We survey rivers, reservoirs and gravel ponds for water authorities, and today we send two people out in a dinghy to do it.
We want a small uncrewed survey boat, run by remote control, that sounds depths, brings back a water sample and films the banks.

1. 25 boats a year. Aim for 6,000 euros a boat in parts and labour, and at most 8,000 euros of tooling in all.
2. One person carries it in one hand: at most 13 kg without payload. The carrying point takes a snatch of 260 N.
3. It travels fully fitted in a van bay 1,200 mm long, 800 wide and 550 high, and stands upright on flat ground.
4. It works in weed and shallows: at most 60 mm draught with payload.
5. It surveys at 1 m/s for two hours, pulls at least 20 N from rest, and turns on the spot.
6. Payload is 2 kg, including a one-litre bottle, 90 mm across with a GL32 neck, filled on command within three minutes.
7. It carries our 200 kHz transducer and our water probe, each 32 mm across and 24 long, under the surface. They are kept out of harm's way in transport and survive a 100 N knock.
8. It carries our action camera (two 3 mm fingers, 15 mm across, M5 screw), set before each run to look any way round, 45 degrees up or 60 down.
9. Any moving blades are guarded against bumps from the side, and stay clear under a 100 N push.
10. It lives in sun, rain, spray and brackish water, and stays afloat if flooded.
11. One button on board stops every drive; so does loss of the radio link.
12. It charges without being opened.

The maker is a small marine equipment firm with general metal, plastics and electronics workshops. It can buy in castings, mouldings, laminates, printed parts and standard components.

The designer's answer:

**What a hand and a rock do to it**

1. I budget 10 kg dry; a cautious tally by groups reaches 11.5 kg. Flotation is checked at the limit, 13 + 2 = 15 kg. The snatch gives a 10 kg boat 260 / 10 = 26 m/s². That what stands on board holds at that isn't shown; its fixings must be worked out for it.

**Thrust without anything in the weed**

2. The boat is pushed by air. A 60 mm water screw under a hull that already draws 50 mm would need 110 mm.
3. Two fixed propellers steer by their difference in thrust. One propeller of equal disc area would be 254 × √2 = 359 mm across. Its guard would top out near 540 mm, against a limit of 550, and its rudder couldn't turn the boat on the spot.
4. Each 10 × 4.5 inch propeller turns at 9,000 rpm. With a thrust coefficient of about 0.11 it gives 0.11 × 1.2 × 150² × 0.254⁴ = 12 N, so 24 N together. It needs about 0.2 N m. A 900 rpm/V motor makes 0.0106 N m/A, so that takes 19 A from a 40 A reversible controller. The motor's own bearings carry the thrust.
5. The shafts are 285 mm up and 320 apart, which leaves 22 mm between the guard rings. Full thrust, 240 mm above the water, pitches the bow down by about 1.7 degrees (5.8 N m against 197 N m/rad).
6. Each guard is an 8 × 18 mm nylon ring on three 6 mm stainless stays. Blade tips clear the ring by 14 mm and its eyes by 11.

**One wide, dry room**

7. One flat hull has about 0.36 m² of waterplane: 15 kg sinks it 42 mm, plus 8 mm of keel, so 50 mm. Two floats of equal area, 900 long, would each be 200 wide, with two lids to seal and power leads crossing between them.
8. Hull and deck are formed from 2.5 mm ASA sheet, which stands sun. Laminating would put hand work into 50 shells a year, and injection tools would break the tooling limit. Forming asks for draft and round edges, and leaves about 1.85 mm in the hull and 2.3 in the deck.
9. The deck closes on an ABS rim with 18 M4 screws. Spacers set an 8 mm sponge gasket to 5 mm, and the rim's inserts sit in blind holes, so no screw hole bypasses the gasket.
10. Four foam blocks hold 5.5 litres against flooding.
11. The 140 × 90 × 72 mm pack lies low on an aluminium tray. Its 166 mm diagonal passes the 180 mm hatch.

**A handle that is also the frame**

12. Two posts carry a cross tube with the motor pods. A fore-and-aft tube joins it to the camera mast and is the handle. A separate handle would need its own feet and deck holes. The tube, 25 × 1 mm, spans 212 mm between sockets: 260 × 212 / 4 = 13.8 N m, over 435 mm³, is 32 MPa.

**Sensors that may hit bottom**

13. Both sensors hang from one cross arm, soles 3 mm above the keels. At 12 mm, 9 mm of each sensor would stand out of the water at full thrust. The intake's strainer beside them is 33 mm long; one of 45 would hang 8 mm below the keels. A transducer set into the hull would need another hole and pass its knocks to a 1.85 mm skin.
14. The arm swings aft 90 degrees. A sprung roller in a notch holds it at each end, helped by two friction clamps. I estimate 6.5 N m, or 34 N at the soles 194 mm down: more than full thrust, yet it kicks up from a rock. The shoes' noses swing through √(194² + 35²) = 197 mm, which is the arm's height above the keels, so on hard ground the stern is lifted first.
15. A 100 N forward knock puts 19.4 N m on the stops. The 20 × 1.5 mm arm sees 58 MPa in bending and 26 in shear, the 18 × 1.5 mm leg 77 MPa at its bolt hole, all before stress concentration, against a yield near 240. The nylon stop lug sees up to 36 MPa at its root.

**A clean litre, and a view**

16. Three rollers squeeze a silicone tube, so the sample touches nothing in the pump but that tube and its couplers, and the pinched tube is the valve. An impeller pump would need a separate valve and cleaning. The track is whole over 130 degrees and the rollers stand 120 apart, so one always seals.
17. The tube sweeps 18.1 mm² × 110 mm = 2.0 ml a turn, or 600 ml/min at 300 rpm. Less what the rollers displace, I expect 450. Pressure of 0.5 bar needs only 0.016 N m; the rest of the gear motor's 0.6 N m is for flattening the tube.
18. The camera pans on a rubber washer and tilts on its finger joint. The joint's pivot is 46 mm above the mast's top; at 38, the video converter's housing behind the mast would stop the camera at 50 to 60 degrees down over a wide arc astern. The swivel's thick foot stops the case at 66 down, and a step behind its fingers at 50 up; without them it would go on to 94 and 74, and take more of its cable. Hand setting saves two sealed servos. A loose key allows one full turn, so the cable can't wind up.

**Current, signals and hoses**

19. The 14.8 V, 20 Ah pack holds 296 Wh; two hours at 90 W take 180. Power passes a 60 A fuse, main switch and contactor. The stop button breaks the coils of contactor and pump relay, and a supervisor drops both when the link fails.
20. The motor controllers' plus and minus run together ahead of the hatch, away from the compass. Motor wires run inside the cross tube to sealed sockets. Sensor leads and intake hose have slack for the arm's swing.

**Making 25 a year**

- Shells: formed over raised tools, then trimmed; the deck is routed.
- Hatch: milled from ASA plate, for a true seal groove.
- Fittings, pods, guards, pump housing: sintered PA12, which needs no tools. Pump seats and track are milled or reamed afterwards.
- Tubes: sawn 6061-T6, drilled where bolted or pinned, and anodised.
- Tray, backing plates, motor discs: laser-cut 5052.
- Bought: motors, controllers, pack, gear motor, radios, autopilot, sounder, connectors, bottle.

**Assembly**

1. Bond frames, foam, bearers and rim into the hull.
2. Wire the tray on the bench and screw it in.
3. Fit the deck's backings and sockets, then screw the deck down.
4. Join plugs and load the pack through the hatch; close it.
5. Fit cup, pump, feet and posts, then the pre-built arm.
6. Add cross tube with pods, handle, mast and camera.
7. Fit motors, propellers and guards, then leads and hoses.

**Service**

- Pump tube: draw two shoulder screws and lift the track; they restore the same gap.
- Pack: part the leads of mast and satellite antenna, slacken both clamps of the mast's tee, undo six hatch screws, lift hatch and mast 6 mm and slide them forward off the handle.
- Electronics box: the whole deck comes off.

**Check against the brief**

1. Cost and tooling: not costed; parts, labour and tools must be priced before release. Formed shells, printed fittings and hand-set camera and arm serve them.
2. Mass: to be weighed; 10 to 11.5 kg expected against 13. Snatch: to be tested. The tube sees only 32 MPa, but the mast clamp holds its share, up to 202 N with the hand at the grip's front end, by a hand-tightened knob; if it slips, the camera head stops it after 16 mm. The knob's grip at a hand's torque has still to be worked out.
3. Van bay: met, about 1,045 long with sensors stowed, under 690 wide with the hose, 486 high, against 1,200 × 800 × 550. It stands on two keels.
4. Draught: to be tested. It is 50 mm at 15 kg if the boat floats level, but full thrust adds about 9 mm at the keels' front ends, and trim can add more. The loaded boat's trim must be calculated first, and the pack moved if it takes the keels past 60.
5. Endurance: not shown. The pack gives 3.3 hours at 90 W, but that draw is assumed; two hours allow 296 / 2 = 148 W, so it must be measured at 1 m/s. Speed, 24 N pull and turning: to be tested.
6. Payload: met for flotation, as 15 kg draws 50 mm and the hull's edge stands 100 up. Filling in 2.2 minutes: to be tested. Gravity and the cup's depth alone hold the bottle; if a snatch can throw it out, the cup needs a strap.
7. Sensors: missed for transport, otherwise to be tested. With the boat level their soles are about 33 mm under at the lightest, and 33 − 9 = 24 at full thrust, which just covers the 24 mm sensors. That leaves nothing over for heel and trim, so whether both sensors stay covered must be checked afloat; if they don't, the legs must grow, within the 60 mm of draught. They fold 90 degrees, but their soles then face aft, 78 mm behind the transom, where they take the first bump. So they aren't out of harm's way until they get a cover or bumper, which isn't in the model yet. Knock: to be tested, at 100 × 0.194 = 19.4 N m, since printed nylon carries the stops. A kicked-up arm must be reset by hand.
8. Camera: met for its angles. It pans 360 degrees, tilts 50 up, and reaches 60 down all round and 66 ahead and abeam. The lens port's lower edge is 31 mm ahead of the pivot and 31 above it when level. At 60 down it is 31 × (0.866 − 0.5) = 11.3 mm below the pivot, so 46 − 11.3 = 34.7 above the mast's top, and the converter's housing ends at 30. The higher pivot gives the rubber washer a longer lever to hold against: to be tested.
9. Guards: missed for fingers, otherwise to be tested; I estimate 6 mm of bending against 11 mm of gap at the ring's eyes. They are open fore and aft, so hands stay away until the stop button is pressed. That is too little beside a carrying handle, so each ring needs a grille on both faces that keeps fingers from the blades. The blades lie level with the ring's aft face and the propeller's stud ends 14 mm behind it, so a flat plate on the ring won't do there. The grilles' distance from the blades, their openings and their stiffness under a 100 N push have to be worked out together. They cost thrust, of which only 24 − 20 = 4 N is spare, so the pull must be tested with the grilles on. The model doesn't have them, and that holds up its release.
10. Weather: to be tested. Flooded flotation: to be tested; the foam alone lifts only about 5.5 kg, so the margin is thin. What the other parts displace must be summed against 15 kg, and foam added if it falls short.
11. Stop: met in the circuit; to be proved on each boat.
12. Charging: met, through a capped deck socket. Swapping packs afloat is not practical.

design.py (build123d, millimetres) builds the pieces and their assembly, and ends with product, the parts list, where each made piece names the folder of its shop programs. Its other words: bodies: what moves as one, the first standing still; joins: how the copies of a body hold; joints: a tree, each at 0 in the pose drawn; holds_by: the pair that keeps a setting, or hand, or load; stops: copies that meet at the end of a range; followers: pushed along until they touch; springs: their two ends; cables: drawn only; order: each copy with the way it comes from, and how far; show: about six seconds of the product at work; pushed: stays until it is moved on; in_place: wound, tied or threaded where it sits; carries: the load of its use; yearly: how many are made in a year; spec: the ratings, loads, sizes and flows of such a product; drives: what moves each axis; tools: tool points with their payload. Part 1 of 5:

FILE: design.py
"""Survey and sampling airboat. X runs forward from the transom, Y to port, Z up from the keels."""
import functools
import math

from build123d import *


X, Y, Z = Vector(1, 0, 0), Vector(0, 1, 0), Vector(0, 0, 1)
PORT, STARBOARD = 1, -1
SIDES = (PORT, STARBOARD)
BASE = (Align.CENTER, Align.CENTER, Align.MIN)
CUT = Mode.SUBTRACT
CLEAR = {3: 3.4, 4: 4.5, 5: 5.5, 6: 6.6}  # clearance holes, ISO 273 medium
PILOT = {2.9: 2.3, 3.5: 2.8}  # pilot holes for tapping screws
INSERT_HOLE = {3: 4, 4: 5, 5: 6}  # for heat-set inserts
CLINCH_HOLE = 4.2  # for an M3 self-clinching nut
GLAND_THREAD = (12, 1.5)  # M12 x 1.5, EN 60423
LEAD_IN = 0.6
SOCKET_PLAY = 0.4  # of a tube in a printed socket
SLIT = 2  # of a pinch clamp
WEEP_D = 3  # lets water out of a hollow
# Bore, outside, thickness. Under a cross bolt's head and nut the wide washer keeps the nylon at 13 MPa, so that the squeeze lasts.
WIDE_WASHER, PINCH_WASHER = (4.3, 12, 1), (5.3, 10, 1)  # ISO 7093 M4 and ISO 7089 M5

HALF_BEAM, SHOULDER_X, APEX_X = 267, 766, 999
PLAN_RADII = (45, 150, 115)  # quarter, shoulder, nose
BOW_ANGLE = math.atan2(HALF_BEAM, APEX_X - SHOULDER_X)
LIP_Z, FLANGE_Z, CROWN_Z = 96, 105, 150
LIP_R, DRAFT = 8, 3
SHELL_SHEET = 2.5
DECK_SKIN = 2.3  # what is left of the sheet
# At each x: the crown's height, half width and foot, then the shoulder's height, half width and foot.
DECK_ROWS = [
    (-60, 102, 80, 140, 102, 165, 225), (16, 102, 80, 140, 102, 165, 225), (48, 124, 82, 140, 117, 160, 228), (74, 152, 102, 134, 135, 158, 232),
    (96, 152, 106, 132, 138, 160, 234), (140, 152, 88, 132, 138, 160, 234), (215, 152, 52, 120, 138, 162, 236),
    (285, 152, 50, 118, 138, 165, 236), (355, 152, 92, 126, 138, 170, 236), (425, 152, 113, 146, 138, 178, 236),
    (480, 152, 100, 144, 138, 176, 236), (545, 152, 62, 158, 126, 168, 236), (610, 152, 48, 150, 114, 200, 238),
    (680, 152, 42, 148, 112, 206, 238), (740, 143, 18, 148, 112, 200, 228), (800, 131, 10, 135, 112, 152, 184),
    (860, 119, 8, 90, 111, 88, 116), (905, 111, 5, 40, 109, 40, 64), (940, 102, 3, 14, 102, 14, 26), (1020, 102, 3, 14, 102, 14, 26)]
DECK_STATIONS = 15  # between the sections of the loft; the first and last rows only run the surface out
SCREW_INSET, SCREW_PITCH = 19, 188
DECK_SCREWS = [(x, side * y) for side in SIDES for x, y in (
    (SCREW_INSET + 5, HALF_BEAM - SCREW_INSET - 7), *((197 + i * SCREW_PITCH, HALF_BEAM - SCREW_INSET) for i in range(3)),
    (761, 232), (854, 137), (934, 39),
    (SCREW_INSET, 145), (SCREW_INSET, 48))]  # the transom's screws
SHOULDER_SEAT, FORE_SEAT = 140, 114  # heights of the flat seats for fittings
SEAT_R, SEAT_H, SEAT_SLOPE, SEAT_BLEND = 13.5, 14, 42, 16
FITTING_HOLE, GLAND_HOLE, BUTTON_HOLE, SWITCH_HOLE = 12.2, 16.5, 19.5, 22.5
SWITCH_AT, BUTTON_AT = Vector(660, -178, FORE_SEAT), Vector(730, -168, FORE_SEAT)
SWITCH_STUDS = [(-8, -26), (8, -36)]  # x and z
# What a hand twists is keyed to the deck: the switch by two pegs under its bezel, the sockets by the flats of their stems.
SWITCH_PEG_D, SWITCH_PEG_L, SWITCH_PEG_R, KEYED_PLAY = 3, 2, 15, 0.2
PANEL_STEM, PANEL_FLATS, PANEL_HOLE, PANEL_CORNER_R = 16, 13.5, 16.4, 2  # M12 socket, IEC 61076-2, on an M16 x 1.5 stem
TNC_STEM, TNC_FLAT, TNC_STEM_L, TNC_THREAD, TNC_PITCH = 12.7, 11.9, 14, 11.11, 25.4 / 28  # TNC bulkhead: stem 1/2-28, coupling 7/16-28
PANEL_NUT, TNC_NUT = (19, 2.8), (16, 3)  # hexagon and thickness
VENT_AT, TOGGLE_AT, CHARGE_AT = Vector(650, 196, FORE_SEAT), Vector(712, 196, FORE_SEAT), Vector(742, 180, FORE_SEAT)
GNSS_SOCKET_AT, VIDEO_SOCKET_AT = Vector(466, 162, SHOULDER_SEAT), Vector(425, 162, SHOULDER_SEAT)
SEALS_AT = [Vector(380, -140, SHOULDER_SEAT), Vector(464, -162, SHOULDER_SEAT)]
MOTOR_GLANDS_AT = [Vector(98, side * 141, SHOULDER_SEAT) for side in SIDES]
SENSOR_SOCKETS_AT = [Vector(92, side * 22, CROWN_Z) for side in SIDES]
PUMP_SOCKET_AT = Vector(178, 56, CROWN_Z)
PROBE_SOCKET_AT, SOUNDER_SOCKET_AT = SENSOR_SOCKETS_AT
SOCKETS_AT = [GNSS_SOCKET_AT, VIDEO_SOCKET_AT, PROBE_SOCKET_AT]
KEYED_SOCKETS_AT, PLAIN_FITTINGS_AT = [*SOCKETS_AT, SOUNDER_SOCKET_AT, PUMP_SOCKET_AT, CHARGE_AT], [VENT_AT, TOGGLE_AT, *SEALS_AT]
ANTENNA_X, ANTENNA_Y, ANTENNA_SEAT, ANTENNA_H = 777, 160, 115, 358
ANTENNA_RAKE, ANTENNA_LEAN = 2, 5  # degrees aft and inboard
BACKING_T = 5
ANTENNA_BACKING_D, ANTENNA_BACKING_H, ANTENNA_NUT_D, ANTENNA_NUT_Z = 50, 13, 26, 8  # depths from the seat's outer face

# Hull. Each block: the insets of its side, stern and bow from the deck's edge, its corner radii, and where its front is cut off.
HULL_SKIN = 1.85  # what is left of the sheet
BOTTOM_Z, FOREFOOT_Z, BLOCK_TOP, BILGE_R = 8, 12, 95, 12
BODY_TOP, BODY_BOTTOM = (14, 14, 13, (26, 135, 30), 824), (33, 22, 48, (22, 90, 30), 772)
BOW_TOP, BOW_BOTTOM = (22, 580, 14, (20, 125, 100), None), (45, 600, 76, (20, 100, 150), None)
BAND_INSET, BAND_R = 5, 4.5  # the band under the deck's lip
KEEL_Y, KEEL_X0, KEEL_X1, KEEL_W, KEEL_R = 131, 50, 720, 20, 8
HULL_TOP = FLANGE_Z - DECK_SKIN - 2
GASKET_T, GASKET_W, GASKET_EYE = 8, 6, 18  # thick and soft, so that it follows the flange between the screws
GASKET_SINK = 1  # its squeeze of 3 is drawn into rim and deck
DECK_SPACER = (4.2, 8, 5)  # bore, outside, thickness: the screws clamp on it, and it sets the gasket's squeeze
RIM_T, RIM_EYE, RIM_POCKET = 8, 18, 6.5  # the inserts' pockets are blind, so that no water passes the gasket
RIM_TOP = FLANGE_Z - DECK_SKIN - DECK_SPACER[2]
RIM_Z = RIM_TOP - RIM_T
RIM_OUT, RIM_IN, RIM_BLEND = 10, 26, 8  # insets from the deck's edge, and the radius that runs out of each eye
FLOOR_Z = BOTTOM_Z + HULL_SKIN
DRAIN_Z, DRAIN_FLANGE, DRAIN_FLANGE_T = 32, 24, 2.5
FRAME_XS, FRAME_T, FRAME_TOP = (150, 686), 3, 82
FRAME_NOTCH = (62, 190, 62)  # cable way: from y, to y, down to z
SIDE_FOAM, STERN_FOAM, BOW_FOAM = (450, 45, 60), (80, 400, 55), (100, 300, 45)  # length, width, height
SIDE_FOAM_Y, BOW_FOAM_MITRE = 196, 49

# Tray and electrics
BEARER, BEARER_Y = (490, 8, 10), 102
TRAY, TRAY_X, TRAY_T, TRAY_LIP, TRAY_BEND_R = (490, 230), 420, 1.2, 12, 1.2
TRAY_Z = FLOOR_Z + BEARER[2]
TRAY_TOP = TRAY_Z + TRAY_T
TRAY_SCREW_XS = (-235, -60, 100, 235)
TRAY_WINDOWS = [(-152, 0, 160, 146), (10, 0, 136, 72), (165, 0, 116, 52), (170, 78, 116, 26), (-24, 68, 76, 44), (-24, -62, 76, 32)]  # x, y, length, width
# The pack is drawn aft out of its cradle by its loop or its finger grip, and lifts through the hatch; the way between stays clear.
BATTERY, BATTERY_X, BATTERY_GRIP = (140, 90, 72), 585, (14, 44, 8)
BATTERY_LOOP, BATTERY_LOOP_Z = (28, 16, 24), 53  # reach, width, height; it stands out under the hatch's opening
BATTERY_SOCKETS, BATTERY_SOCKET_Z = {"Pack plug": -21, "Charge plug": 22}, 56  # in its aft face
CRADLE_WALL, CRADLE_PLAY, CRADLE_MOUTH, CRADLE_SCREW_Y, CRADLE_SCREW_XS = 2, 0.5, -58, 54, (-44, 56)
CRADLE_BAR_X, CRADLE_BAR_W = -22, 13  # the roof is open from the mouth to this bar, well ahead of the finger grip
STRAP_Z, STRAP_W, STRAP_T = 28, 20, 1.5
# Keyed plugs of the heavy leads, no two kinds alike: length, width, height. Half of each stands in its socket.
POWER_PLUGS = {"Pack plug": (22, 11, 24), "Switch plug": (18, 10, 24), "Phase plug": (20, 8, 22), "Charge plug": (12, 6, 16)}
EAR_T, EAR_REACH = 2, 6  # the fixing ears of the power units
CONTROLLER, CONTACTOR, GROUND_BAR = (60, 28, 20), (40, 40, 42), (50, 20, 20)
FUSE_HOLDER, FEED_FUSE_HOLDER, SWITCH_SOCKET = (50, 22, 22), (40, 14, 22), (56, 24, 22)
FUSE_BLADE, FEED_FUSE_BLADE = (28, 9, 20), (19, 5, 12)
STUD_H, STUD_INSET, PHASE_PLUG_X = 6, 6, -18
CONTROLLERS_AT = [Vector(480, y, TRAY_TOP) for y in (94, 62)]
FUSE_AT, SWITCH_SOCKET_AT, FEED_FUSE_AT = Vector(478, -62, TRAY_TOP), Vector(482, -94, TRAY_TOP), Vector(410, -94, TRAY_TOP)
CONTACTOR_AT, GROUND_BAR_AT = Vector(560, -86, TRAY_TOP), Vector(628, -86, TRAY_TOP)
LEAK_PROBE, LEAK_PROBE_AT = (14, 30, 6), Vector(164, -96, FLOOR_Z)
BUFFER_D, BUFFER_H = 15, 15
BOX, BOX_WALL, BOX_EAR_T, BOX_NOTCH, LID_T = (176, 156, 46), 1.8, 4, (90, 18), 1.5
BOX_AT = Vector(248, 0, TRAY_TOP + BUFFER_H)
BOX_EARS, LID_SCREWS = (120, 172), (120, 148)  # spacings
HARNESS_Y, HARNESS_Z, HARNESS_PIN_R = 61, 31, 4.5  # the two sockets of the deck's harness, in the box's front wall under the hatch
HARNESS_THREAD, HARNESS_FLATS, HARNESS_D, HARNESS_STEM, HARNESS_FLANGE_T, HARNESS_PLUG_L = 20, 18, 26, 8, 3, 32
BOARD, BOARD_HOLES, BOARD_AT = (100, 70, 1.6), (92, 62), Vector(-23, -30, 10)  # in the box
BOARD_PLUGS = {"supply": (-43, -17), "pump": (-43, -4), "coil": (-43, 8), "leak": (-43, 19),
               "stop": (43, -18), "camera": (43, -4), "sensors": (43, 14), "autopilot": (0, 29), "outboard": (24, 29)}
# The modules in the box: size, place, and where their sockets lie
MODULES = {
    "Autopilot": ((82, 50, 16), (-30, 40), {
        "port throttle": (-34, 16), "starboard throttle": (-34, -16), "board": (4, -10), "receiver": (22, -18), "radio": (34, 14),
        "sounder": (34, -8), "mode": (14, 0), "satellite": (-12, 14), "probe": (-22, 0)}),
    "Receiver": ((46, 26, 14), (56, -50), {"autopilot": (10, 6), "antenna": (-14, -4)}),
    "Radio": ((50, 30, 14), (53, 48), {"autopilot": (2, -9), "supply": (16, -9), "antenna": (-16, 10), "video": (-16, -3)}),
    "Sounder module": ((54, 44, 12), (56, 0), {"autopilot": (-18, 14), "supply": (-14, -12), "transducer": (4, -10)})}
# Keyed plugs of the modules. The longer kind is always the narrower, so none enters another's socket.
MODULE_PLUGS = {"Autopilot plug": (14, 3.5, 6), "Lead plug": (9, 4.5, 6), "Transducer plug": (8, 5.8, 6), "Supply plug": (7, 7, 6)}
PLUG_KINDS = {"board": "Autopilot plug", "transducer": "Transducer plug", "supply": "Supply plug", "antenna": "Coax plug"}  # signals take the lead plug
SOCKET_DEPTH, SOCKET_PINCH = 4.5, 0.04
SMA_THREAD, SMA_PITCH, SMA_JACK_H, SMA_NUT_Z, SMA_OUTLET_Z, SMA_TAIL = 6.35, 25.4 / 36, 8, 3, 14, 11  # SMA, 1/4-36; heights over the module

# Stern frame
TUBE_Z, POST_X, POST_Y = 285, 90, 78
TUBE_D, POST_D, LEG_D, TUBE_WALL = 25, 20, 18, 1.5
LIGHT_WALL = 1  # of handle and mast
TUBE_SLEEVE, POST_SLEEVE, LEG_SLEEVE = 33, 28, 26
TUBE_GRIP, POST_GRIP, PINCH_GRIP = 34, 29, 18  # between a bolt's head and its nut
FOOT_T, FOOT_H, FOOT_FLOOR, FOOT_BOLT_Z = 5, 27, 3, 19.5
FOOT_SCREWS = [(0, 22), (0, -22), (32, 0)]
FOOT_OUTLINE = [FOOT_SCREWS[0], (-8, 6), (-8, -6), *FOOT_SCREWS[1:]]
POST_TOP, POST_HEAD_BOLT_Z, POST_HEAD_DROP = -15, -33, 44  # from the cross tube's axis
POST_HEAD_Y0, POST_HEAD_BOLT_Y = -17, -8  # outboard from the post
SPOUT_Y, SPOUT_D, SPOUT_L, SPOUT_ANGLE, SPOUT_FLOOR, SPOUT_KNOB = 18, 30, 68, 30, 40, 56
SPOUT_WAY = Vector(math.cos(math.radians(SPOUT_ANGLE)), 0, -math.sin(math.radians(SPOUT_ANGLE)))
MOTOR_SOCKET_D, MOTOR_PLUG_L, WIRE_HOLE, WIRE_WAY = 22, 50, 15, 12  # the nylon way is the narrower, and keeps the leads off the tube's edge
# A motor's three wires pass a seal in the back of its insulating socket, and each pin latches in a cavity of its own.
PHASE_WIRE, PHASE_PIN_D, PHASE_PIN_L, PHASE_PIN_R, PHASE_PIN_SINK = 2.8, 3.5, 14, 5, 9
WIRE_SEAL_D, WIRE_SEAL_T, WIRE_SEAL_SQUEEZE = 18, 6, 0.5
SPOUT_ROOM, SPOUT_DRAIN_D, CROSS_WEEP_Y = 26, 5, 112  # the wires fan out in a drained room behind the seal
SOCKET_FLAT, SOCKET_FLAT_L, SPOUT_BOSS, SPOUT_STUD = 10, 7, 20, 12  # the thumb screw bears on a flat of the socket; from the spout's axis
MOTOR_SOCKET_L, SPOUT_ROW = SPOUT_L - SPOUT_FLOOR - 0.5, SPOUT_WAY.rotate(Axis.Y, -90)
CROSS_HALF, POD_BOLT_Y, TEE_BOLT_Y = 132, 122, 24
POD_SEAT_PLAY = 0.2  # a push fit
TEE_HALF, TEE_D, TEE_L, TEE_FLOOR, TEE_PINCH_XS, TEE_PINCH_Z = 32, 37, 75, 15, (52, 66), 21
GRIP_D, GRIP_L, GRIP_BORE = 37, 164, 24.2  # stretched onto the handle

# Sensor arm
ARM_X, ARM_Z, ARM_HALF, ARM_STOW = 116, 197, 314, 90
CLAMP_W, CLAMP_D, CLAMP_Z0, CLAMP_Z1, CLAMP_BOLT_Z, CLAMP_PINCH_X = 30, 32, -16, 23, 15.5, 22
COLLAR_L, COLLAR_PIN, COLLAR_REACH, COLLAR_FINGER, CAM_Z = 23, 15, 23, 10, 11
ARM_PIN_D, ARM_PIN_L = 5, 28  # ISO 8752, 5.5 across when free; they clock collars and knuckles without play, so the legs stop with the collars
STOP_LUG_T, STOP_LUG_L = 12, 10
COLLAR_Y, COLLAR_WAY = POST_Y - CLAMP_W / 2 - 0.4, X.rotate(Axis.Y, -ARM_STOW / 2)
ARM_SPRING_WIRE, ARM_SPRING_D, ARM_SPRING_COILS, ARM_SPRING_FREE, ARM_SPRING_L = 1.6, 10, 3, 13.7, 11  # 87 N on each pinch
# A sprung roller drops into a 90 degree notch of the port collar at each stop. With the pinches it holds about 34 N at the shoes,
# more than the propellers' 24 N, and still lets the arm kick up from a rock or be stowed by hand.
DETENT_ROLLER, DETENT_LIFT, DETENT_PLAY, DETENT_Y, DETENT_BARREL = 10, 3, 0.5, 32.5, 21  # inboard of the post
DETENT_WIRE, DETENT_SPRING_D, DETENT_COILS, DETENT_FREE, DETENT_SPRING_L = 1.6, 9.5, 9, 31, 24  # 90 N in a notch
DETENT_THREAD, DETENT_PLUG_L, DETENT_TAP_L, DETENT_DRILL_L = (16, 1.5), 10, 12.5, 15.5
DETENT_R = COLLAR_REACH + DETENT_ROLLER / 2 - DETENT_LIFT  # from the arm's axis to the seated roller's
DETENT_END = DETENT_R + DETENT_ROLLER / 2 + DETENT_SPRING_L + DETENT_PLUG_L
SENSOR_LEAD, ARM_TIE_YS, LEG_TIE_Z = 3.5, (156, 204, 252), -74  # the sensors' leads are tied along the legs and under the arm
LEG_LEAD_WAYS = [(-Y * side).rotate(Axis.Z, side * 60) for side in SIDES]  # mostly ahead, on the side that is turned from the guard as the arm stows
LEG_Y, KNUCKLE_HALF, KNUCKLE_DROP, KNUCKLE_CREST, KNUCKLE_PIN_Y = 297, 17, 54, 21, 9
LEG_TOP, LEG_BOTTOM, LEG_BOLT_Z, SHOE_BOLT_Z = -12, -152, -44, -137  # from the arm's axis
PLUG_D, PLUG_T, PLUG_L = 22, 3, 13
SHOE_Z, SHOE_SOLE, SHOE_H = 3, 34, 70
SHOE_NOSE, SHOE_TAIL, SHOE_W = 35, -76, 42
SENSOR_D, SENSOR_H = 32, 24
SHOE_SLOT_X, SHOE_SLOT_W, SHOE_SLOT_H = 8, 4.5, 41  # the sensor's lead is laid in from below, on the inboard side
INTAKE_AT, INTAKE_ANGLE, INTAKE_D = Vector(15, -28, 26), 50, 10  # the eye on the starboard shoe
STRAINER_L = 33  # it draws 30 under the water and stays above the keels
INTAKE_WAY = Vector(math.cos(math.radians(INTAKE_ANGLE)), 0, math.sin(math.radians(INTAKE_ANGLE)))

# Pods, propellers and guards
POD_Y, POD_D, POD_X0, POD_X1 = 160, 60, 45, 120
# Cooling air goes in through the cap, through the disc and the motor and along the flutes beside the bell, and out into the propeller.
POD_BORE, POD_NECK, POD_FLUTES = 52, 40, [(48, 125), (20, 70)]  # three flutes of each width and place, in degrees
MOTOR_LEAD_X, MOTOR_LEAD_WAY = 6, 10  # ahead of the cross tube's axis, on the far side of the disc from the bell
DISC_X, DISC_T, DISC_SCREW_R, DISC_ANGLE = 87, 3, 23, 90
DISC_HUB, DISC_ARM, DISC_WINDOW_D, DISC_WINDOW_R = 38, 12, 8.6, 11.5
CAP_D, CAP_T, CAP_L, CAP_SCREW_Z, CAP_SCREW_R, CAP_SCREW_ANGLE = 56, 7, 10, -23, 27.5, 30
CAP_DISH_D, CAP_DISH_DEPTH = 44, 2
MOTOR_D, MOTOR_H, MOTOR_BASE, MOTOR_STATOR, MOTOR_STUD, MOTOR_PCD = 37.3, 30, 32, 31, 16, 19  # outrunner 3115
ADAPTER_D, ADAPTER_FLANGE, ADAPTER_NECK, ADAPTER_SEAT, ADAPTER_L = 14, 18, 24, 34, 57
MOTOR_SHAFT, ADAPTER_STUD = 5, 6  # M5 and M6
ADAPTER_THREAD, ADAPTER_DRILL, ADAPTER_PIN_Z, ADAPTER_PIN_D = 18, 22, 29, 3
PROP_R, PROP_PITCH, HUB_D, HUB_T = 127, 114, 18, 9  # 10 x 4.5 inch
BLADE = [(6, 11, 5), (24, 19, 3.6), (50, 26, 2.8), (80, 24, 2.2), (108, 17, 1.6), (PROP_R, 7, 1)]  # radius, chord, thickness
GUARD_R, GUARD_T, GUARD_W, GUARD_X, GUARD_EYE = 145, 8, 18, 14, 14
STAY_ANGLES = (45, 165, 285)  # outboard from upright
STAY_D, STAY_X, STAY_BOSS, STAY_BEND, STAY_LEG, STAY_THREAD = 6, 58, 38, 10, 58, 38
STAY_ROOT, STAY_SCREW_R = 22, 25  # its plain end stands in a socket, behind a set screw

# Hatch, mast and camera
HATCH_X, HATCH_D, HATCH_T, HATCH_CHAMFER, HATCH_OPENING, HATCH_SCREW_R = 423, 226, 6, 2, 180, 102
HATCH_SPIGOT, HATCH_SPIGOT_H, HATCH_RECESS, HATCH_WEB = 179, 4, 167, 4
HATCH_SEAL, HATCH_GROOVE = (214, 3), (4, 2.3)  # a 210 O-ring as stretched on its groove's inner flank; groove width and depth
HATCH_WASHER = (5.7, 10, 1)  # bonded seal M5
HATCH_TOP = CROWN_Z + HATCH_T
GNSS_AT, GNSS_D, GNSS_H, GNSS_BOOT, GNSS_SCREW_R = Vector(-57, 11, 0), 66, 8, 34, 20  # from the hatch's middle
MAST_X, MAST_D, MAST_Z, MAST_TOP = 460, 35, 161, 358
MAST_FOOT_D, MAST_FOOT_H, MAST_FOOT_SCREW_R, MAST_SLEEVE, MAST_GRIP, MAST_BOLT_Z = 96, 42, 39, 43, 44, 32
MAST_WIRE_Z, MAST_GROMMET = 224, (14, 18, 23)
# The two leads from the deck seals part at M8 couplings (IEC 61076-2-104), which snap into clips on the mast's foot.
COUPLING_D, COUPLING_WAIST, COUPLING_L, COUPLING_THREAD, COUPLING_DEPTH = 12.5, 11.5, 38, (8, 1), 6  # each half
CLIP_Y, CLIP_ZS, CLIP_W, CLIP_WALL, CLIP_BARB = 30, (30, 47), 12, 2, 0.7
MAST_LEAD, MAST_LEAD_X, MAST_LEAD_PITCH, MAST_LEAD_SQUEEZE = 4, -4.2, 4.3, 0.4  # three abreast, aft of the head's bolt
LEAD_CLAMP, LEAD_CLAMP_Z, LEAD_SCREW_Y = (3, 27, 10), -42, 10  # it grips them on a tongue of the head, inside the mast
LEAD_CLAMP_X = MAST_LEAD_X + (MAST_LEAD - MAST_LEAD_SQUEEZE) / 2
MAST_TEE_D, MAST_TEE_Z0, MAST_TEE_Z1, MAST_TEE_L, MAST_TEE_FLOOR = 44, -23, 25, 83, 38
MAST_PINCH, HANDLE_PINCH = (29, 2), (-63, -25)  # x and z of the two screws
HEAD_D, HEAD_SKIRT, HEAD_H = 46, 32, 20  # from the mast's top
HEAD_BLEND_W, HEAD_BLEND_R = 28, 11
HEAD_ROOF, HEAD_ROOM, HEAD_BOLT_Z, HEAD_GRIP = 4, 24, -16, 41
SWIVEL_D, SWIVEL_T, SWIVEL_Z, SWIVEL_ROOM = 38, 12.5, HEAD_H + 0.5, 44  # so thick that it stops the camera's case at 66 down
SWIVEL_PIVOT, FRICTION_WASHER, SWIVEL_WASHER = 10, (10.5, 20, 3), (4.3, 16, 1.2)  # bore, outside, thickness
FRICTION_Z, FRICTION_SQUEEZE = HEAD_H - 1, 0.6
STUB_D, STUB_BORE, STUB_Z, STUB_L, STUB_CAP_T, STUB_CAP_L = 32, 24, 14, 104, 3, 12
STUB_CAP_D, STUB_CAP_SPIGOT, STUB_SCREW_X = 28, STUB_BORE - SOCKET_PLAY, 8
CONVERTER_L, STUB_FLOOR, STUB_WAY_D, STUB_WAY_Z = 40, 28, 15, 8.5
TILT_Z, FINGER_D, FINGER_T, FINGER_PITCH = 46, 15, 3, 6.2  # action camera finger joint, high enough to look 60 down over the stub
TILT_NECK = 30  # the thumb screw's head stands clear of the case
TILT_STOP = (17, 4.7)  # aft of the pivot and below it: the edge that the case's floor meets at 50 up
CAMERA_CASE, CAMERA_Z, CAMERA_WALL = (40, 72, 64), 10, 3
DISPLAY_AT, DISPLAY, SIDE_WINDOW_X, BEZEL = (-18, CAMERA_Z + 41), (16, 26), 2, 1.5
LENS_AT, LENS_FRAME, LENS_L = (14, CAMERA_Z + 40), 38, 11
CAMERA_PAN, TILT_RANGE = -30, (-50, 66)
# A loose key slides in a slot of the head and a groove of the swivel: it allows one full turn and no more, so that the cable can't wind up.
KEY_R, KEY_W, KEY_DEPTH, KEY_ANGLE, WEB_ANGLE, PAN_LIMIT = 14.5, 4, 2, 120, 30, 180
KEY_TRAVEL = PAN_LIMIT - 180 + (KEY_ANGLE + WEB_ANGLE) / 2
PAN_RANGE = (-PAN_LIMIT - CAMERA_PAN, PAN_LIMIT - CAMERA_PAN)

# Pump, from the rotor's axis at the back of the head
PUMP_AT = Vector(240, 0, 188)
PUMP_W, PUMP_SIDE, PUMP_ARCH, PUMP_FLOOR = 80, 17, 31, -27
PUMP_SEAMS = (11, 29, 50)  # where the track and the cover begin and the head ends
PUMP_BASE_X0, PUMP_WALL, PUMP_CHIN = -48, 5, 9
PUMP_DIMPLE_Y, PUMP_DIMPLE_D, PUMP_DIMPLE_DEPTH = 8, 8, 3  # two round recesses in the cover's face
PUMP_BASE_SCREWS = [(x, side * 32) for x in (-38, 22) for side in SIDES]
# Two shoulder screws locate the track on the base, and two dowels the body and the cover, all in holes reamed H7.
TRACK_SCREWS, PUMP_DOWELS, PUMP_HEAD_SCREWS = ([(side * 32, z) for side in SIDES] for z in (12, -8, -16))
PUMP_PIN, PUMP_PIN_PRESS, PUMP_DOWEL_L, TRACK_SCREW_L, COVER_INSERT_SINK = 4, 3.97, 40, 35, 1.5
COVER_DOWEL_DEPTH = PUMP_DOWEL_L - PUMP_WALL - PUMP_SEAMS[1] + 1.5
HOOD_D, HOOD_L, HOOD_WALL, HOOD_SCREW_Y, HOOD_GLAND_X, HOOD_GLAND_BOSS = 44, 107, 2.5, 26.5, -99, 6
HOOD_GLAND_WALL, HOOD_GLAND_WAY = 3, Y.rotate(Axis.X, 45)
GEAR_D, GEAR_L, GEAR_CAN, GEAR_BOSS, GEAR_PCD, GEAR_SHAFT, GEAR_SHAFT_L = 36, 33, 57, 22, 28, 8, 20  # gear motor 36
ROLLER_D, ROLLER_L, ROLLER_ORBIT, ROLLER_PIN, ROLLER_BORE, ROLLER_EDGE = 10, 15.4, 14, 4, 4.1, 0.4
ROLLER_PIN_HOLE, JOURNAL_D = 3.97, 5.98  # the pins are pressed in; the bearing is set in retaining compound
ROTOR_STEPS = (1, 9, 12, 28, 31, 33, 39)  # hub, flange, waist, flange, shoulder, journal, end
ROTOR_HUB, ROTOR_FLANGE, ROTOR_WAIST, ROTOR_BORE_END, ROTOR_SCREW_X = 18, 36, 16, 17, 5
PUMP_BEARING, BEARING_FLOAT = (6, 13, 5), 0.4  # 686
PUMP_TUBE_D, PUMP_TUBE_BORE, PUMP_TUBE_X, PUMP_GAP, PUMP_WRAP = 8, 4.8, 20, 2.5, 65  # the gap is 0.7 less than two walls
TRACK_R = ROLLER_ORBIT + ROLLER_D / 2 + PUMP_GAP
HOSE_D, HOSE_BORE, BARB_L = 11, 8, 14

# Bottle
BOTTLE_X, BOTTLE_D, BOTTLE_H, BOTTLE_NECK, BOTTLE_TOP = 635, 90, 178, 32, 205  # neck GL32
BOTTLE_CAP_D, BOTTLE_CAP_H, BOTTLE_CAP_RIM = 39, 26, (41, 4)
CUP_D, CUP_H, CUP_FLOOR, CUP_SCREW_R, CUP_PLAY = 96, 85, 6, 25, 1.5
CUP_SPOUT_D, CUP_SPOUT_L, CUP_SPOUT_Z = 9, 4, CUP_FLOOR + 1.5  # drains the cup
BOTTLE_Z = CROWN_Z + CUP_FLOOR
ELBOW_H, ELBOW_WAY = 7, Vector(-0.8, 0.6, 0)


# Features that many pieces share

def at(point, way=Z, x=None):
    """A place whose own Z points along way."""
    return Plane(Vector(point), x_dir=x, z_dir=way).location


def circle_of(radius, count, start=0):
    return [Vector(radius, 0, 0).rotate(Axis.Z, start + i * 360 / count) for i in range(count)]


def corners_of(length, width):
    return [Vector(i * length / 2, j * width / 2, 0) for i in SIDES for j in SIDES]


HATCH_SCREWS, CUP_SCREWS, GNSS_SCREWS = circle_of(HATCH_SCREW_R, 6, 30), circle_of(CUP_SCREW_R, 3), circle_of(GNSS_SCREW_R, 3)
MAST_FOOT_SCREWS, MOTOR_SCREWS, DISC_SCREWS = circle_of(MAST_FOOT_SCREW_R, 4, 45), circle_of(MOTOR_PCD / 2, 4, 45), circle_of(DISC_SCREW_R, 3)
GEAR_SCREWS, HOOD_SCREWS, ROLLER_SEATS = circle_of(GEAR_PCD / 2, 4, 45), circle_of(HOOD_SCREW_Y, 2, 90), circle_of(ROLLER_ORBIT, 3, 60)
SWITCH_PEGS, PHASE_CAVITIES = circle_of(SWITCH_PEG_R, 2), circle_of(PHASE_PIN_R, 3, 60)


def profile(*points):
    """The half section of a round piece: radius and height."""
    return Face(Wire.make_polygon([(r, 0, z) for r, z in points]))


def boss(d, start, way, length, edge=0.8):
    """Adds a round boss with broken edges."""
    r = d / 2
    outline = profile((0, 0), (r - edge, 0), (r, edge), (r, length - edge), (r - edge, length), (0, length))
    add(Solid.revolve(outline, 360, Axis.Z).moved(at(start, way)))


def drill(d, start, way, depth):
    with Locations(at(start, way)):
        Cylinder(d / 2, depth, align=BASE, mode=CUT)


def bore(d, start, way, depth, through=False):
    """Cuts a bore with a lead-in at its mouth, or at both."""
    r = d / 2
    end = [(r, depth - LEAD_IN), (r + LEAD_IN, depth)] if through else [(r, depth)]
    add(Solid.revolve(profile((0, 0), (r + LEAD_IN, 0), (r, LEAD_IN), *end, (0, depth)), 360, Axis.Z).moved(at(start, way)), mode=CUT)


def block(x0, x1, y0, y1, z0, z1, mode=Mode.ADD):
    with Locations(((x0 + x1) / 2, (y0 + y1) / 2, (z0 + z1) / 2)):
        Box(abs(x1 - x0), abs(y1 - y0), abs(z1 - z0), mode=mode)


def bolt_pad(middle, way, grip):
    """Flat seats for the two washers of a cross bolt."""
    _, d, thickness = WIDE_WASHER
    boss(d + 1, Vector(middle) - way * (grip / 2 - thickness), way, grip - 2 * thickness, 0.4)


def bolt_hole(middle, way, d=CLEAR[4]):
    drill(d, Vector(middle) - way * 30, way, 60)


def faced_hole(middle, way, grip, d=CLEAR[4], washer=WIDE_WASHER):
    """A bolt's hole, spot-faced at both ends for its washers."""
    bolt_hole(middle, way, d)
    for end in (way, -way):
        drill(washer[1] + 0.6, Vector(middle) + end * (grip / 2 - washer[2]), end, 5)


def stem_flats(reach, length, sides=SIDES):
    """Cuts flats on a stem that hangs from the origin, that far from its axis."""
    for side in sides:
        block(-2 * reach, 2 * reach, side * reach, side * 2 * reach, -length, 0, CUT)


# Deck and hull

def plan(side, stern=None, bow=None, radii=None, front=None):
    """The deck's outline, set in at its sides, its stern and its bow."""
    stern, bow = (side, side) if stern is None else (stern, bow)
    y, apex = HALF_BEAM - side, APEX_X - bow / math.sin(BOW_ANGLE)
    x = apex - y / math.tan(BOW_ANGLE)
    nose = [(front, way * (apex - front) * math.tan(BOW_ANGLE)) for way in (-1, 1)] if front else [(apex, 0)]
    with BuildSketch() as outline:
        Polygon((stern, -y), (x, -y), *nose, (x, y), (stern, y), align=None)
        for corner_x, radius in zip((stern, x, nose[0][0]), radii or [r - side for r in PLAN_RADII]):
            fillet([v for v in outline.vertices() if abs(v.X - corner_x) < 0.001], radius)
    return outline.sketch


@functools.cache
def deck_row(x):
    """The row at x, on curves that pass through the given rows and never overshoot them."""
    rates = [[(v - u) / (b[0] - a[0]) for u, v in zip(a, b)] for a, b in zip(DECK_ROWS, DECK_ROWS[1:])]
    slopes = [rates[0], *([2 * p * q / (p + q) if p * q > 0 else 0 for p, q in zip(a, b)] for a, b in zip(rates, rates[1:])), rates[-1]]
    k = max(i for i in range(len(rates)) if i == 0 or DECK_ROWS[i][0] <= x)
    step = DECK_ROWS[k + 1][0] - DECK_ROWS[k][0]
    t = (x - DECK_ROWS[k][0]) / step
    return [(1 + 2 * t) * (1 - t) ** 2 * a + t * (1 - t) ** 2 * step * p + t * t * (3 - 2 * t) * b + t * t * (t - 1) * step * q
            for a, b, p, q in zip(DECK_ROWS[k], DECK_ROWS[k + 1], slopes[k], slopes[k + 1])]


def deck_height(x, y):
    def fall(start, end):
        t = min(max((abs(y) - start) / (end - start), 0), 1)
        return t * t * (3 - 2 * t)

    _, crown, crown_w, crown_foot, shoulder, shoulder_w, foot = deck_row(x)
    return crown - (crown - shoulder) * fall(crown_w, crown_foot) - (shoulder - DECK_ROWS[0][1] + 1) * fall(shoulder_w, foot + 8)


def deck_section(x, wall):
    """The section of the deck's raised middle, a wall below its outer face."""
    half, points = deck_row(x)[-1] + 8, []
    for y in (half * i / 20 for i in range(-20, 21)):
        slope = math.hypot(deck_height(x + 1, y) - deck_height(x - 1, y), deck_height(x, y + 1) - deck_height(x, y - 1)) / 2
        points.append(Vector(x, y, deck_height(x, y) - wall * math.hypot(1, slope)))
    low = LIP_Z + 2 - 2 * wall
    under = Wire.make_polygon([points[-1], (x, half, low), (x, -half, low), points[0]], close=False)
    return Face(Wire([Edge.make_spline(points, parameters=list(range(len(points)))), *under.edges()]))


def antenna_place(side):
    way = Vector(-math.tan(math.radians(ANTENNA_RAKE)), -side * math.tan(math.radians(ANTENNA_LEAN)), 1).normalized()
    return at((ANTENNA_X, side * ANTENNA_Y, ANTENNA_SEAT), way)


def deck_fittings():
    """Each fitting's place, its hole if that is round, and the radius of its seat where it stands off the crown."""
    return [(at(SWITCH_AT), SWITCH_HOLE, SEAT_R + 8), (at(BUTTON_AT), BUTTON_HOLE, SEAT_R), *((at(p), FITTING_HOLE, SEAT_R) for p in PLAIN_FITTINGS_AT),
            *((at(p), None, SEAT_R if p.Z < CROWN_Z else 0) for p in KEYED_SOCKETS_AT),
            *((antenna_place(side), round(TNC_STEM + KEYED_PLAY, 1), SEAT_R - 5) for side in SIDES), *((at(p), GLAND_HOLE, SEAT_R + 1) for p in MOTOR_GLANDS_AT)]


def deck_holes():
    """Every drilled hole of the deck: its place on the outer face and its diameter."""
    screws = [(Vector(x, y, FLANGE_Z), 4) for x, y in DECK_SCREWS]
    screws += [(Vector(POST_X + x, side * POST_Y + y, CROWN_Z), 4) for side in SIDES for x, y in FOOT_SCREWS]
    screws += [(Vector(PUMP_AT.X + x, y, CROWN_Z), 4) for x, y in PUMP_BASE_SCREWS]
    screws += [(p + (BOTTLE_X, 0, CROWN_Z), 4) for p in CUP_SCREWS]
    screws += [(p + (HATCH_X, 0, CROWN_Z), 5) for p in HATCH_SCREWS]
    pegs = [(at(SWITCH_AT + p), SWITCH_PEG_D + KEYED_PLAY) for p in SWITCH_PEGS]
    return [(at(p), CLEAR[d]) for p, d in screws] + pegs + [(place, d) for place, d, _ in deck_fittings() if d]


def panel_cutout():
    """The hole of an M12 socket, with two flats."""
    with BuildSketch() as cutout:
        Circle(PANEL_HOLE / 2)
        Rectangle(2 * PANEL_HOLE, PANEL_FLATS + KEYED_PLAY, mode=Mode.INTERSECT)
        fillet([v for v in cutout.vertices() if abs(v.Y) > 1], PANEL_CORNER_R)
    return cutout.sketch


def deck_seat(radius, wall):
    """A low mound with a flat top of that radius, a wall inside its outer face."""
    r = radius + (SEAT_BLEND - wall) * math.tan(math.radians(SEAT_SLOPE / 2))
    with BuildPart(mode=Mode.PRIVATE) as seat:
        with Locations((0, 0, -wall)):
            Cone(r + SEAT_H / math.tan(math.radians(SEAT_SLOPE)), r, SEAT_H, align=(Align.CENTER, Align.CENTER, Align.MAX))
        fillet(seat.edges().sort_by(Axis.Z)[-1], SEAT_BLEND - wall)
    return seat.part


@functools.cache
def deck_form(wall=0, skirt=0):
    """The deck as a solid body, a wall inside its outer face and with its lip drawn a skirt further down."""
    x0, x1 = DECK_ROWS[0][0], DECK_ROWS[-1][0]
    with BuildPart() as form:
        loft([deck_section(x, wall) for x in range(x0, x1 + 1, DECK_STATIONS)])
        block(DECK_ROWS[1][0], DECK_ROWS[-2][0], -HALF_BEAM, HALF_BEAM, 0, CROWN_Z - wall, Mode.INTERSECT)
        with BuildPart() as flange:
            with BuildSketch(Plane.XY.offset(LIP_Z - skirt)):
                add(plan(wall - skirt * math.tan(math.radians(DRAFT))))
            extrude(amount=FLANGE_Z - wall - LIP_Z + skirt, taper=DRAFT)
            fillet(flange.edges().group_by(Axis.Z)[-1], LIP_R - wall)
        for place, _, radius in deck_fittings():
            if radius:
                add(deck_seat(radius, wall).moved(place))
    return form.part


def make_deck():
    with BuildPart() as deck:
        add(deck_form())
        add(deck_form(DECK_SKIN, 10), mode=CUT)
        drill(HATCH_OPENING, (HATCH_X, 0, CROWN_Z + 1), -Z, 6)
        add([Solid.make_cylinder(d / 2, DECK_SKIN + 1).moved(place * Pos(0, 0, -DECK_SKIN - 0.5)) for place, d in deck_holes()], mode=CUT)
        extrude([panel_cutout().face().moved(Pos(p + Z * 0.5)) for p in KEYED_SOCKETS_AT], amount=DECK_SKIN + 1, dir=-Z, mode=CUT)
    return deck.part


def hull_block(top, bottom, z, wall):
    """One flared block of the hull, a wall inside its outer face."""
    with BuildPart() as body:
        for level, (side, stern, bow, radii, front), rise in ((z + wall, bottom, wall), (BLOCK_TOP, top, 0)):
            def inward(i):
                rake = abs(top[i] - bottom[i]) / (BLOCK_TOP - z)
                return wall * math.hypot(1, rake) - rise * rake

            with BuildSketch(Plane.XY.offset(level)):
                add(plan(side + inward(0), stern + inward(1), bow + inward(2), [r - wall for r in radii], front and front - inward(4)))
        loft(ruled=True)
        fillet(body.edges().group_by(Axis.Z)[0], BILGE_R - wall)
    return body.part


@functools.cache
def hull_form(wall=0, skirt=0):
    """The hull as a solid body, a wall inside its outer face and with its band drawn a skirt further up."""
    low = RIM_Z - HULL_SKIN + wall
    with BuildPart() as form:
        with BuildSketch(Plane.XY.offset(HULL_TOP + skirt)):
            add(plan(BAND_INSET + wall - skirt * math.tan(math.radians(DRAFT))))
        extrude(amount=low - HULL_TOP - skirt, taper=DRAFT)
        fillet(form.edges().group_by(Axis.Z)[0], BAND_R - wall)
        add(hull_block(BODY_TOP, BODY_BOTTOM, BOTTOM_Z, wall))
        add(hull_block(BOW_TOP, BOW_BOTTOM, FOREFOOT_Z, wall))
        with BuildPart() as keels:
            narrower = 2 * wall * math.tan(math.radians(22.5))
            with BuildSketch(Plane.XY.offset(FLOOR_Z + 2 + wall)):
                with Locations([((KEEL_X0 + KEEL_X1) / 2, side * KEEL_Y) for side in SIDES]):
                    SlotCenterToCenter(KEEL_X1 - KEEL_X0 - KEEL_W, KEEL_W + 2 * (FLOOR_Z + 2) - narrower)
            extrude(amount=-FLOOR_Z - 2, taper=45)
            fillet(keels.edges().group_by(Axis.Z)[0], KEEL_R - wall)
    return form.part


def drain_place():
    rake = (BODY_BOTTOM[1] - BODY_TOP[1]) / (BLOCK_TOP - BOTTOM_Z)
    return at((BODY_BOTTOM[1] - (DRAIN_Z - BOTTOM_Z) * rake, 0, DRAIN_Z), Vector(-1, 0, -rake).normalized())


def make_hull():
    with BuildPart() as hull:
        add(hull_form())
        add(hull_form(HULL_SKIN, 10), mode=CUT)
        with Locations(drain_place()):
            Cylinder(GLAND_HOLE / 2, 4 * HULL_SKIN, mode=CUT)
    return hull.part


def make_rim():
    with BuildPart() as rim:
        with BuildSketch(mode=Mode.PRIVATE) as opening:
            add(plan(RIM_IN))
            with Locations(DECK_SCREWS):
                Circle(RIM_EYE / 2, mode=CUT)
            notches = [v for v in opening.vertices() if any(abs(math.dist((v.X, v.Y), eye) - RIM_EYE / 2) < 0.001 for eye in DECK_SCREWS)
                       and plan(RIM_IN).wire().distance_to(v) < 0.001]
            fillet(notches, RIM_BLEND)
        with BuildSketch():
            add(plan(RIM_OUT))
            add(opening.sketch, mode=CUT)
        extrude(amount=RIM_T)
        for x, y in DECK_SCREWS:
            drill(INSERT_HOLE[4], (x, y, RIM_T), -Z, RIM_POCKET)
    return rim.part


def make_gasket():
    """Narrow, so that it doesn't bow the deck between the screws, with an eye round each of them."""
    with BuildPart() as gasket:
        with BuildSketch():
            add(plan(SCREW_INSET - GASKET_W / 2))
            add(plan(SCREW_INSET + GASKET_W / 2), mode=CUT)
            with Locations(DECK_SCREWS):
                Circle(GASKET_EYE / 2)
                Circle(DECK_SPACER[1] / 2, mode=CUT)
        extrude(amount=GASKET_T)
    return gasket.part


def make_frame():
    """A cross frame, lying flat: X across the boat, Y up from the floor."""
    flare = (BODY_BOTTOM[0] - BODY_TOP[0]) / (BLOCK_TOP - BOTTOM_Z)
    half, height = HALF_BEAM - BODY_BOTTOM[0] - HULL_SKIN, FRAME_TOP - FLOOR_Z
    y0, y1, sill = FRAME_NOTCH
    with BuildPart() as frame:
        with BuildSketch() as outline:
            Polygon((-half, 0), (half, 0), (half + flare * height, height), (-half - flare * height, height), align=None)
            fillet(outline.vertices().group_by(Axis.Y)[0], BILGE_R)
            with Locations([(side * (y0 + y1) / 2, height) for side in SIDES]):
                RectangleRounded(y1 - y0, 2 * (FRAME_TOP - sill), 10, mode=CUT)
            with Locations((0, 38)):
                SlotOverall(104, 52, mode=CUT)
            with Locations([(side * KEEL_Y, 26) for side in SIDES]):
                SlotOverall(146, 30, mode=CUT)
        extrude(amount=FRAME_T)
    return frame.part


def foam_block(size):
    with BuildPart() as foam:
        Box(*size, align=BASE)
    return foam.part


def make_side_foam():
    return foam_block(SIDE_FOAM)


def make_stern_foam():
    return foam_block(STERN_FOAM)


def make_bow_foam():
    length, width, height = BOW_FOAM
    run = length / 2 * math.tan(math.radians(BOW_FOAM_MITRE))
    with BuildPart() as foam:
        with BuildSketch():
            Polygon((-length / 2, -width / 2 - run), (length / 2, run - width / 2), (length / 2, width / 2 - run), (-length / 2, width / 2 + run), align=None)
        extrude(amount=height)
    return foam.part


def backing_plate(outline, holes, d):
    with BuildPart() as plate:
        extrude(outline, amount=BACKING_T)
        for hole in holes:
            drill(d, hole, Z, BACKING_T)
    return plate.part


def rounded_polygon(points, radius):
    with BuildSketch() as outline:
        Polygon(*points, align=None)
        offset(amount=radius)
    return outline.sketch


def make_foot_backing():
    return backing_plate(rounded_polygon(FOOT_OUTLINE, 7) - Pos(7, 0) * Circle(11), FOOT_SCREWS, 4)


def make_cup_backing():
    return backing_plate(rounded_polygon(CUP_SCREWS, 9) - Circle(13.5), CUP_SCREWS, 4)


def make_pump_backing():
    (x0, y), (x1, _) = PUMP_BASE_SCREWS[0], PUMP_BASE_SCREWS[-1]
    with BuildSketch() as outline:
        with Locations(((x0 + x1) / 2, 0)):
            RectangleRounded(x1 - x0 + 14, 2 * y + 14, 7)
            RectangleRounded(x1 - x0 - 4, 2 * y - 4, 14, mode=CUT)
    return backing_plate(outline.sketch, PUMP_BASE_SCREWS, 4)


def make_hatch_ring():
    """Lies under the hatch's seal, with an eye at each screw."""
    with BuildSketch() as outline:
        Circle(HATCH_SCREW_R + 8.5)
        Circle(HATCH_SCREW_R + 0.5, mode=CUT)
        with Locations(HATCH_SCREWS):
            Circle(7)
    return backing_plate(outline.sketch, HATCH_SCREWS, 5)

def antenna_backing(side):
    """Fills the deck's underside round an antenna's socket and spreads the whip's leverage; its D-shaped hole keys the socket."""
    with BuildPart() as backing:
        Cylinder(ANTENNA_BACKING_D / 2, ANTENNA_BACKING_H, align=(Align.CENTER, Align.CENTER, Align.MAX))
        add(deck_form(DECK_SKIN, 10).moved(antenna_place(side).inverse()), mode=Mode.INTERSECT)
        bore(ANTENNA_NUT_D, -Z * ANTENNA_BACKING_H, Z, ANTENNA_BACKING_H - ANTENNA_NUT_Z)
        with BuildSketch():
            Circle((TNC_STEM + KEYED_PLAY) / 2)
            with Locations((0, TNC_FLAT + (KEYED_PLAY - TNC_STEM) / 2)):
                Rectangle(TNC_STEM, TNC_STEM, align=(Align.CENTER, Align.MIN), mode=CUT)
        extrude(amount=-ANTENNA_BACKING_H, mode=CUT)
    return backing.part


def make_port_antenna_backing():
    return antenna_backing(PORT)


def make_starboard_antenna_backing():
    return antenna_backing(STARBOARD)


# Tray and electronics box

def unit_screws():
    """The screws of the power units' ears and of the pack's cradle."""
    units = [*((p, CONTROLLER) for p in CONTROLLERS_AT), (CONTACTOR_AT, CONTACTOR), (GROUND_BAR_AT, GROUND_BAR),
             (FUSE_AT, FUSE_HOLDER), (FEED_FUSE_AT, FEED_FUSE_HOLDER), (SWITCH_SOCKET_AT, SWITCH_SOCKET)]
    return [*(p + X * side * (size[0] / 2 + EAR_REACH) for p, size in units for side in SIDES),
            *(Vector(BATTERY_X + x, side * CRADLE_SCREW_Y, TRAY_TOP) for x in CRADLE_SCREW_XS for side in SIDES)]


def tray_holes():
    """x, y and diameter of the tray's round holes."""
    return [*((x, side * BEARER_Y, CLEAR[4]) for x in TRAY_SCREW_XS for side in SIDES),
            *((p.X - TRAY_X, p.Y, CLINCH_HOLE) for p in unit_screws()),
            *((BOX_AT.X - TRAY_X + p.X, p.Y, CLEAR[4]) for p in corners_of(*BOX_EARS))]


def tray_openings():
    """x, y, length, width and corner radius of the tray's windows."""
    return [(*window, 10) for window in TRAY_WINDOWS]


def make_tray():
    """Carries the battery and the box, and spreads the motor controllers' heat."""
    length, width = TRAY
    with BuildPart() as tray:
        with BuildSketch(Plane.YZ.offset(-length / 2)):
            with Locations((0, TRAY_LIP)):
                RectangleRounded(width, 2 * TRAY_LIP, TRAY_BEND_R + TRAY_T)
                RectangleRounded(width - 2 * TRAY_T, 2 * (TRAY_LIP - TRAY_T), TRAY_BEND_R, mode=CUT)
                Rectangle(2 * width, 2 * TRAY_LIP, align=(Align.CENTER, Align.MIN), mode=CUT)
        extrude(amount=length)
        with BuildSketch():
            for x, y, d in tray_holes():
                with Locations((x, y)):
                    Circle(d / 2)
            for x, y, *size in tray_openings():
                with Locations((x, y)):
                    RectangleRounded(*size)
        extrude(amount=TRAY_T, mode=CUT)
    return tray.part


def make_bearer():
    with BuildPart() as bearer:
        Box(*BEARER, align=BASE)
        for x in TRAY_SCREW_XS:
            drill(PILOT[3.5], (x, 0, 0), Z, BEARER[2])
    return bearer.part


def make_battery_cradle():
    """Holds the pack down and against its front wall; the strap runs round both, through a keeper on each cheek."""
    length, width, height = BATTERY
    front, half, roof = length / 2, width / 2 + CRADLE_PLAY, height + CRADLE_PLAY
    nose, cheek, middle = front + CRADLE_WALL, half + CRADLE_WALL, (CRADLE_MOUTH + front) / 2
    with BuildPart() as cradle:
        block(CRADLE_MOUTH, nose, -cheek, cheek, 0, roof + CRADLE_WALL)
        block(CRADLE_MOUTH, nose, -CRADLE_SCREW_Y - 5, CRADLE_SCREW_Y + 5, 0, EAR_T)
        block(CRADLE_MOUTH, CRADLE_MOUTH + 8, -cheek - 4, cheek + 4, STRAP_Z - STRAP_W / 2 - 4, STRAP_Z + STRAP_W / 2 + 4)
        block(CRADLE_MOUTH, front, -half, half, 0, roof, CUT)
        with BuildSketch(Plane.YZ.offset(CRADLE_MOUTH)):  # lead-in
            Rectangle(2 * half + 2, 2 * roof + 2)
        extrude(amount=4, taper=20, mode=CUT)
        for side in SIDES:
            block(CRADLE_MOUTH, CRADLE_MOUTH + 8, side * cheek, side * (cheek + STRAP_T + 0.7), STRAP_Z - STRAP_W / 2 - 0.5, STRAP_Z + STRAP_W / 2 + 0.5, CUT)
        with BuildSketch(Plane.XZ):
            with Locations([(middle + i * 28, height / 2 + 2) for i in SIDES]):
                RectangleRounded(46, height - 18, 8)
        extrude(amount=width, both=True, mode=CUT)
        with BuildSketch(Plane.XY.offset(roof)):
            for x0, x1 in ((-front, CRADLE_BAR_X), (CRADLE_BAR_X + CRADLE_BAR_W, front - CRADLE_BAR_W)):
                with Locations(((x0 + x1) / 2, 0)):
                    RectangleRounded(x1 - x0, width - 14, 8)
        extrude(amount=CRADLE_WALL, mode=CUT)
        with BuildSketch(Plane.YZ.offset(front)):
            with Locations((0, height / 2 + 2)):
                RectangleRounded(width - 40, height - 22, 8)
        extrude(amount=CRADLE_WALL, mode=CUT)
        for x in CRADLE_SCREW_XS:
            for side in SIDES:
                drill(CLEAR[3], (x, side * CRADLE_SCREW_Y, 0), Z, EAR_T)
    return cradle.part


def make_electronics_box():
    length, width, height = BOX
    with BuildPart() as box:
        with BuildSketch():
            RectangleRounded(length, width, 5)
        extrude(amount=height)
        with BuildSketch():
            with Locations([(side * BOX_EARS[0] / 2, 0) for side in SIDES]):
                SlotCenterToCenter(BOX_EARS[1], BUFFER_D, rotation=90)
        extrude(amount=BOX_EAR_T)
        with BuildSketch(Plane.XY.offset(BOX_WALL)):
            RectangleRounded(length - 2 * BOX_WALL, width - 2 * BOX_WALL, 3)
            with Locations(corners_of(*LID_SCREWS)):
                Circle(4, mode=CUT)
        extrude(amount=height, mode=CUT)
        with BuildSketch(Plane.XZ):  # cable ways in both sides
            with Locations((0, height)):
                RectangleRounded(BOX_NOTCH[0], 2 * BOX_NOTCH[1], 4)
        extrude(amount=width, both=True, mode=CUT)
        with BuildSketch(Plane.YZ.offset(length / 2)):  # the harness sockets' holes, with two flats
            with Locations([(side * HARNESS_Y, HARNESS_Z) for side in SIDES]):
                Circle((HARNESS_THREAD + SOCKET_PLAY) / 2)
            with Locations((0, HARNESS_Z)):
                Rectangle(width, HARNESS_FLATS + KEYED_PLAY, mode=Mode.INTERSECT)
        extrude(amount=-BOX_WALL, mode=CUT)
        for p in corners_of(*BOARD_HOLES):
            boss(7, p + (BOARD_AT.X, BOARD_AT.Y, 1), Z, BOARD_AT.Z - 1, 0.3)
            drill(PILOT[2.9], p + BOARD_AT, -Z, 8.5)
        for p in corners_of(*LID_SCREWS):
            drill(PILOT[2.9], p + Z * height, -Z, 10)
        for p in corners_of(*BOX_EARS):
            drill(CLEAR[4], p, Z, BOX_EAR_T)
    return box.part


def make_box_lid():
    with BuildPart() as lid:
        with BuildSketch():
            RectangleRounded(BOX[0] + 2, BOX[1] + 2, 5)
            with Locations(corners_of(*LID_SCREWS)):
                Circle(CLEAR[3] / 2, mode=CUT)
        extrude(amount=LID_T)
    return lid.part


def make_control_board():
    with BuildPart() as board:
        with BuildSketch():
            Rectangle(*BOARD[:2])
            with Locations(corners_of(*BOARD_HOLES)):
                Circle(1.6, mode=CUT)
        extrude(amount=BOARD[2])
    return board.part


# Stern frame and sensor arm

def tube(d, start, way, length, holes, wall=TUBE_WALL):
    """A sawn tube with drilled holes: a hole is its diameter, its place on the axis, its way, and whether it goes through both walls."""
    with BuildPart() as part:
        with BuildSketch(Plane(Vector(start), z_dir=way)):
            Circle(d / 2)
            Circle(d / 2 - wall, mode=CUT)
        extrude(amount=length)
        for size, middle, across, both in holes:
            drill(size, middle + across * d, -across, 2 * d if both else d)
    return part.part


POST_L = TUBE_Z + POST_TOP - CROWN_Z - FOOT_FLOOR
POST_HOLES = [(CLEAR[4], Z * (z - CROWN_Z - FOOT_FLOOR), Y, True) for z in (CROWN_Z + FOOT_BOLT_Z, ARM_Z + CLAMP_BOLT_Z, TUBE_Z + POST_HEAD_BOLT_Z)]
CROSS_HOLES = [hole for side in SIDES for hole in (
    (CLEAR[4], Y * side * TEE_BOLT_Y, Z, True), (CLEAR[4], Y * side * (POST_Y + POST_HEAD_BOLT_Y), X, True),
    (WIRE_HOLE, Y * side * (POST_Y + SPOUT_Y), SPOUT_WAY, False), (CLEAR[4], Y * side * POD_BOLT_Y, Z, True), (WEEP_D, Y * side * CROSS_WEEP_Y, -Z, False))]
ARM_HOLES = [hole for side in SIDES for hole in (
    (ARM_PIN_D, Y * side * (COLLAR_Y - COLLAR_PIN), COLLAR_WAY.cross(Y), True), (ARM_PIN_D, Y * side * (LEG_Y + KNUCKLE_PIN_Y), X, True))]
LEG_HOLES = [(CLEAR[4], Z * LEG_BOLT_Z, X, True), (CLEAR[4], Z * SHOE_BOLT_Z, Y, True)]
HANDLE_L = MAST_X - MAST_TEE_FLOOR - POST_X - TEE_FLOOR


def make_post():
    return tube(POST_D, (0, 0, 0), Z, POST_L, POST_HOLES)


def make_cross_tube():
    return tube(TUBE_D, -Y * CROSS_HALF, Y, 2 * CROSS_HALF, CROSS_HOLES)


def make_arm_tube():
    return tube(POST_D, -Y * ARM_HALF, Y, 2 * ARM_HALF, ARM_HOLES)


def make_leg():
    return tube(LEG_D, Z * LEG_BOTTOM, Z, LEG_TOP - LEG_BOTTOM, LEG_HOLES)


def make_handle():
    return tube(TUBE_D, (0, 0, 0), X, HANDLE_L, [], LIGHT_WALL)


def make_foot():
    with BuildPart() as foot:
        extrude(rounded_polygon(FOOT_OUTLINE, 7), amount=FOOT_T, dir=Z)
        chamfer(foot.edges().group_by(Axis.Z)[-1], 1)
        boss(POST_SLEEVE, Z, Z, FOOT_H - 1)
        with BuildSketch(Plane.XZ):  # rib
            Polygon((10, 2), (26, 2), (26, FOOT_T), (10, FOOT_H - 2), align=None)
        extrude(amount=2.5, both=True)
        bolt_pad(Z * FOOT_BOLT_Z, Y, POST_GRIP)
        bore(POST_D + SOCKET_PLAY, Z * FOOT_H, -Z, FOOT_H - FOOT_FLOOR)
        faced_hole(Z * FOOT_BOLT_Z, Y, POST_GRIP)
        drill(WEEP_D, Z * (FOOT_FLOOR + 0.5), -X, POST_SLEEVE)
        for screw in FOOT_SCREWS:
            drill(CLEAR[4], screw, Z, FOOT_T)
    return foot.part


def pinch_lug(middle, way, toward, reach, width=16):
    """The lug of a pinch clamp round a screw along way; it runs reach toward the clamp's bore."""
    with BuildPart() as lug:
        with BuildSketch(Plane(Vector(middle), x_dir=toward, z_dir=way)):
            Circle(width / 2)
            Rectangle(reach, width, align=(Align.MIN, Align.CENTER))
        extrude(amount=PINCH_GRIP / 2, both=True)
        chamfer(lug.faces().filter_by(Plane(Vector(middle), z_dir=way)).edges(), 0.8)
    add(lug.part)
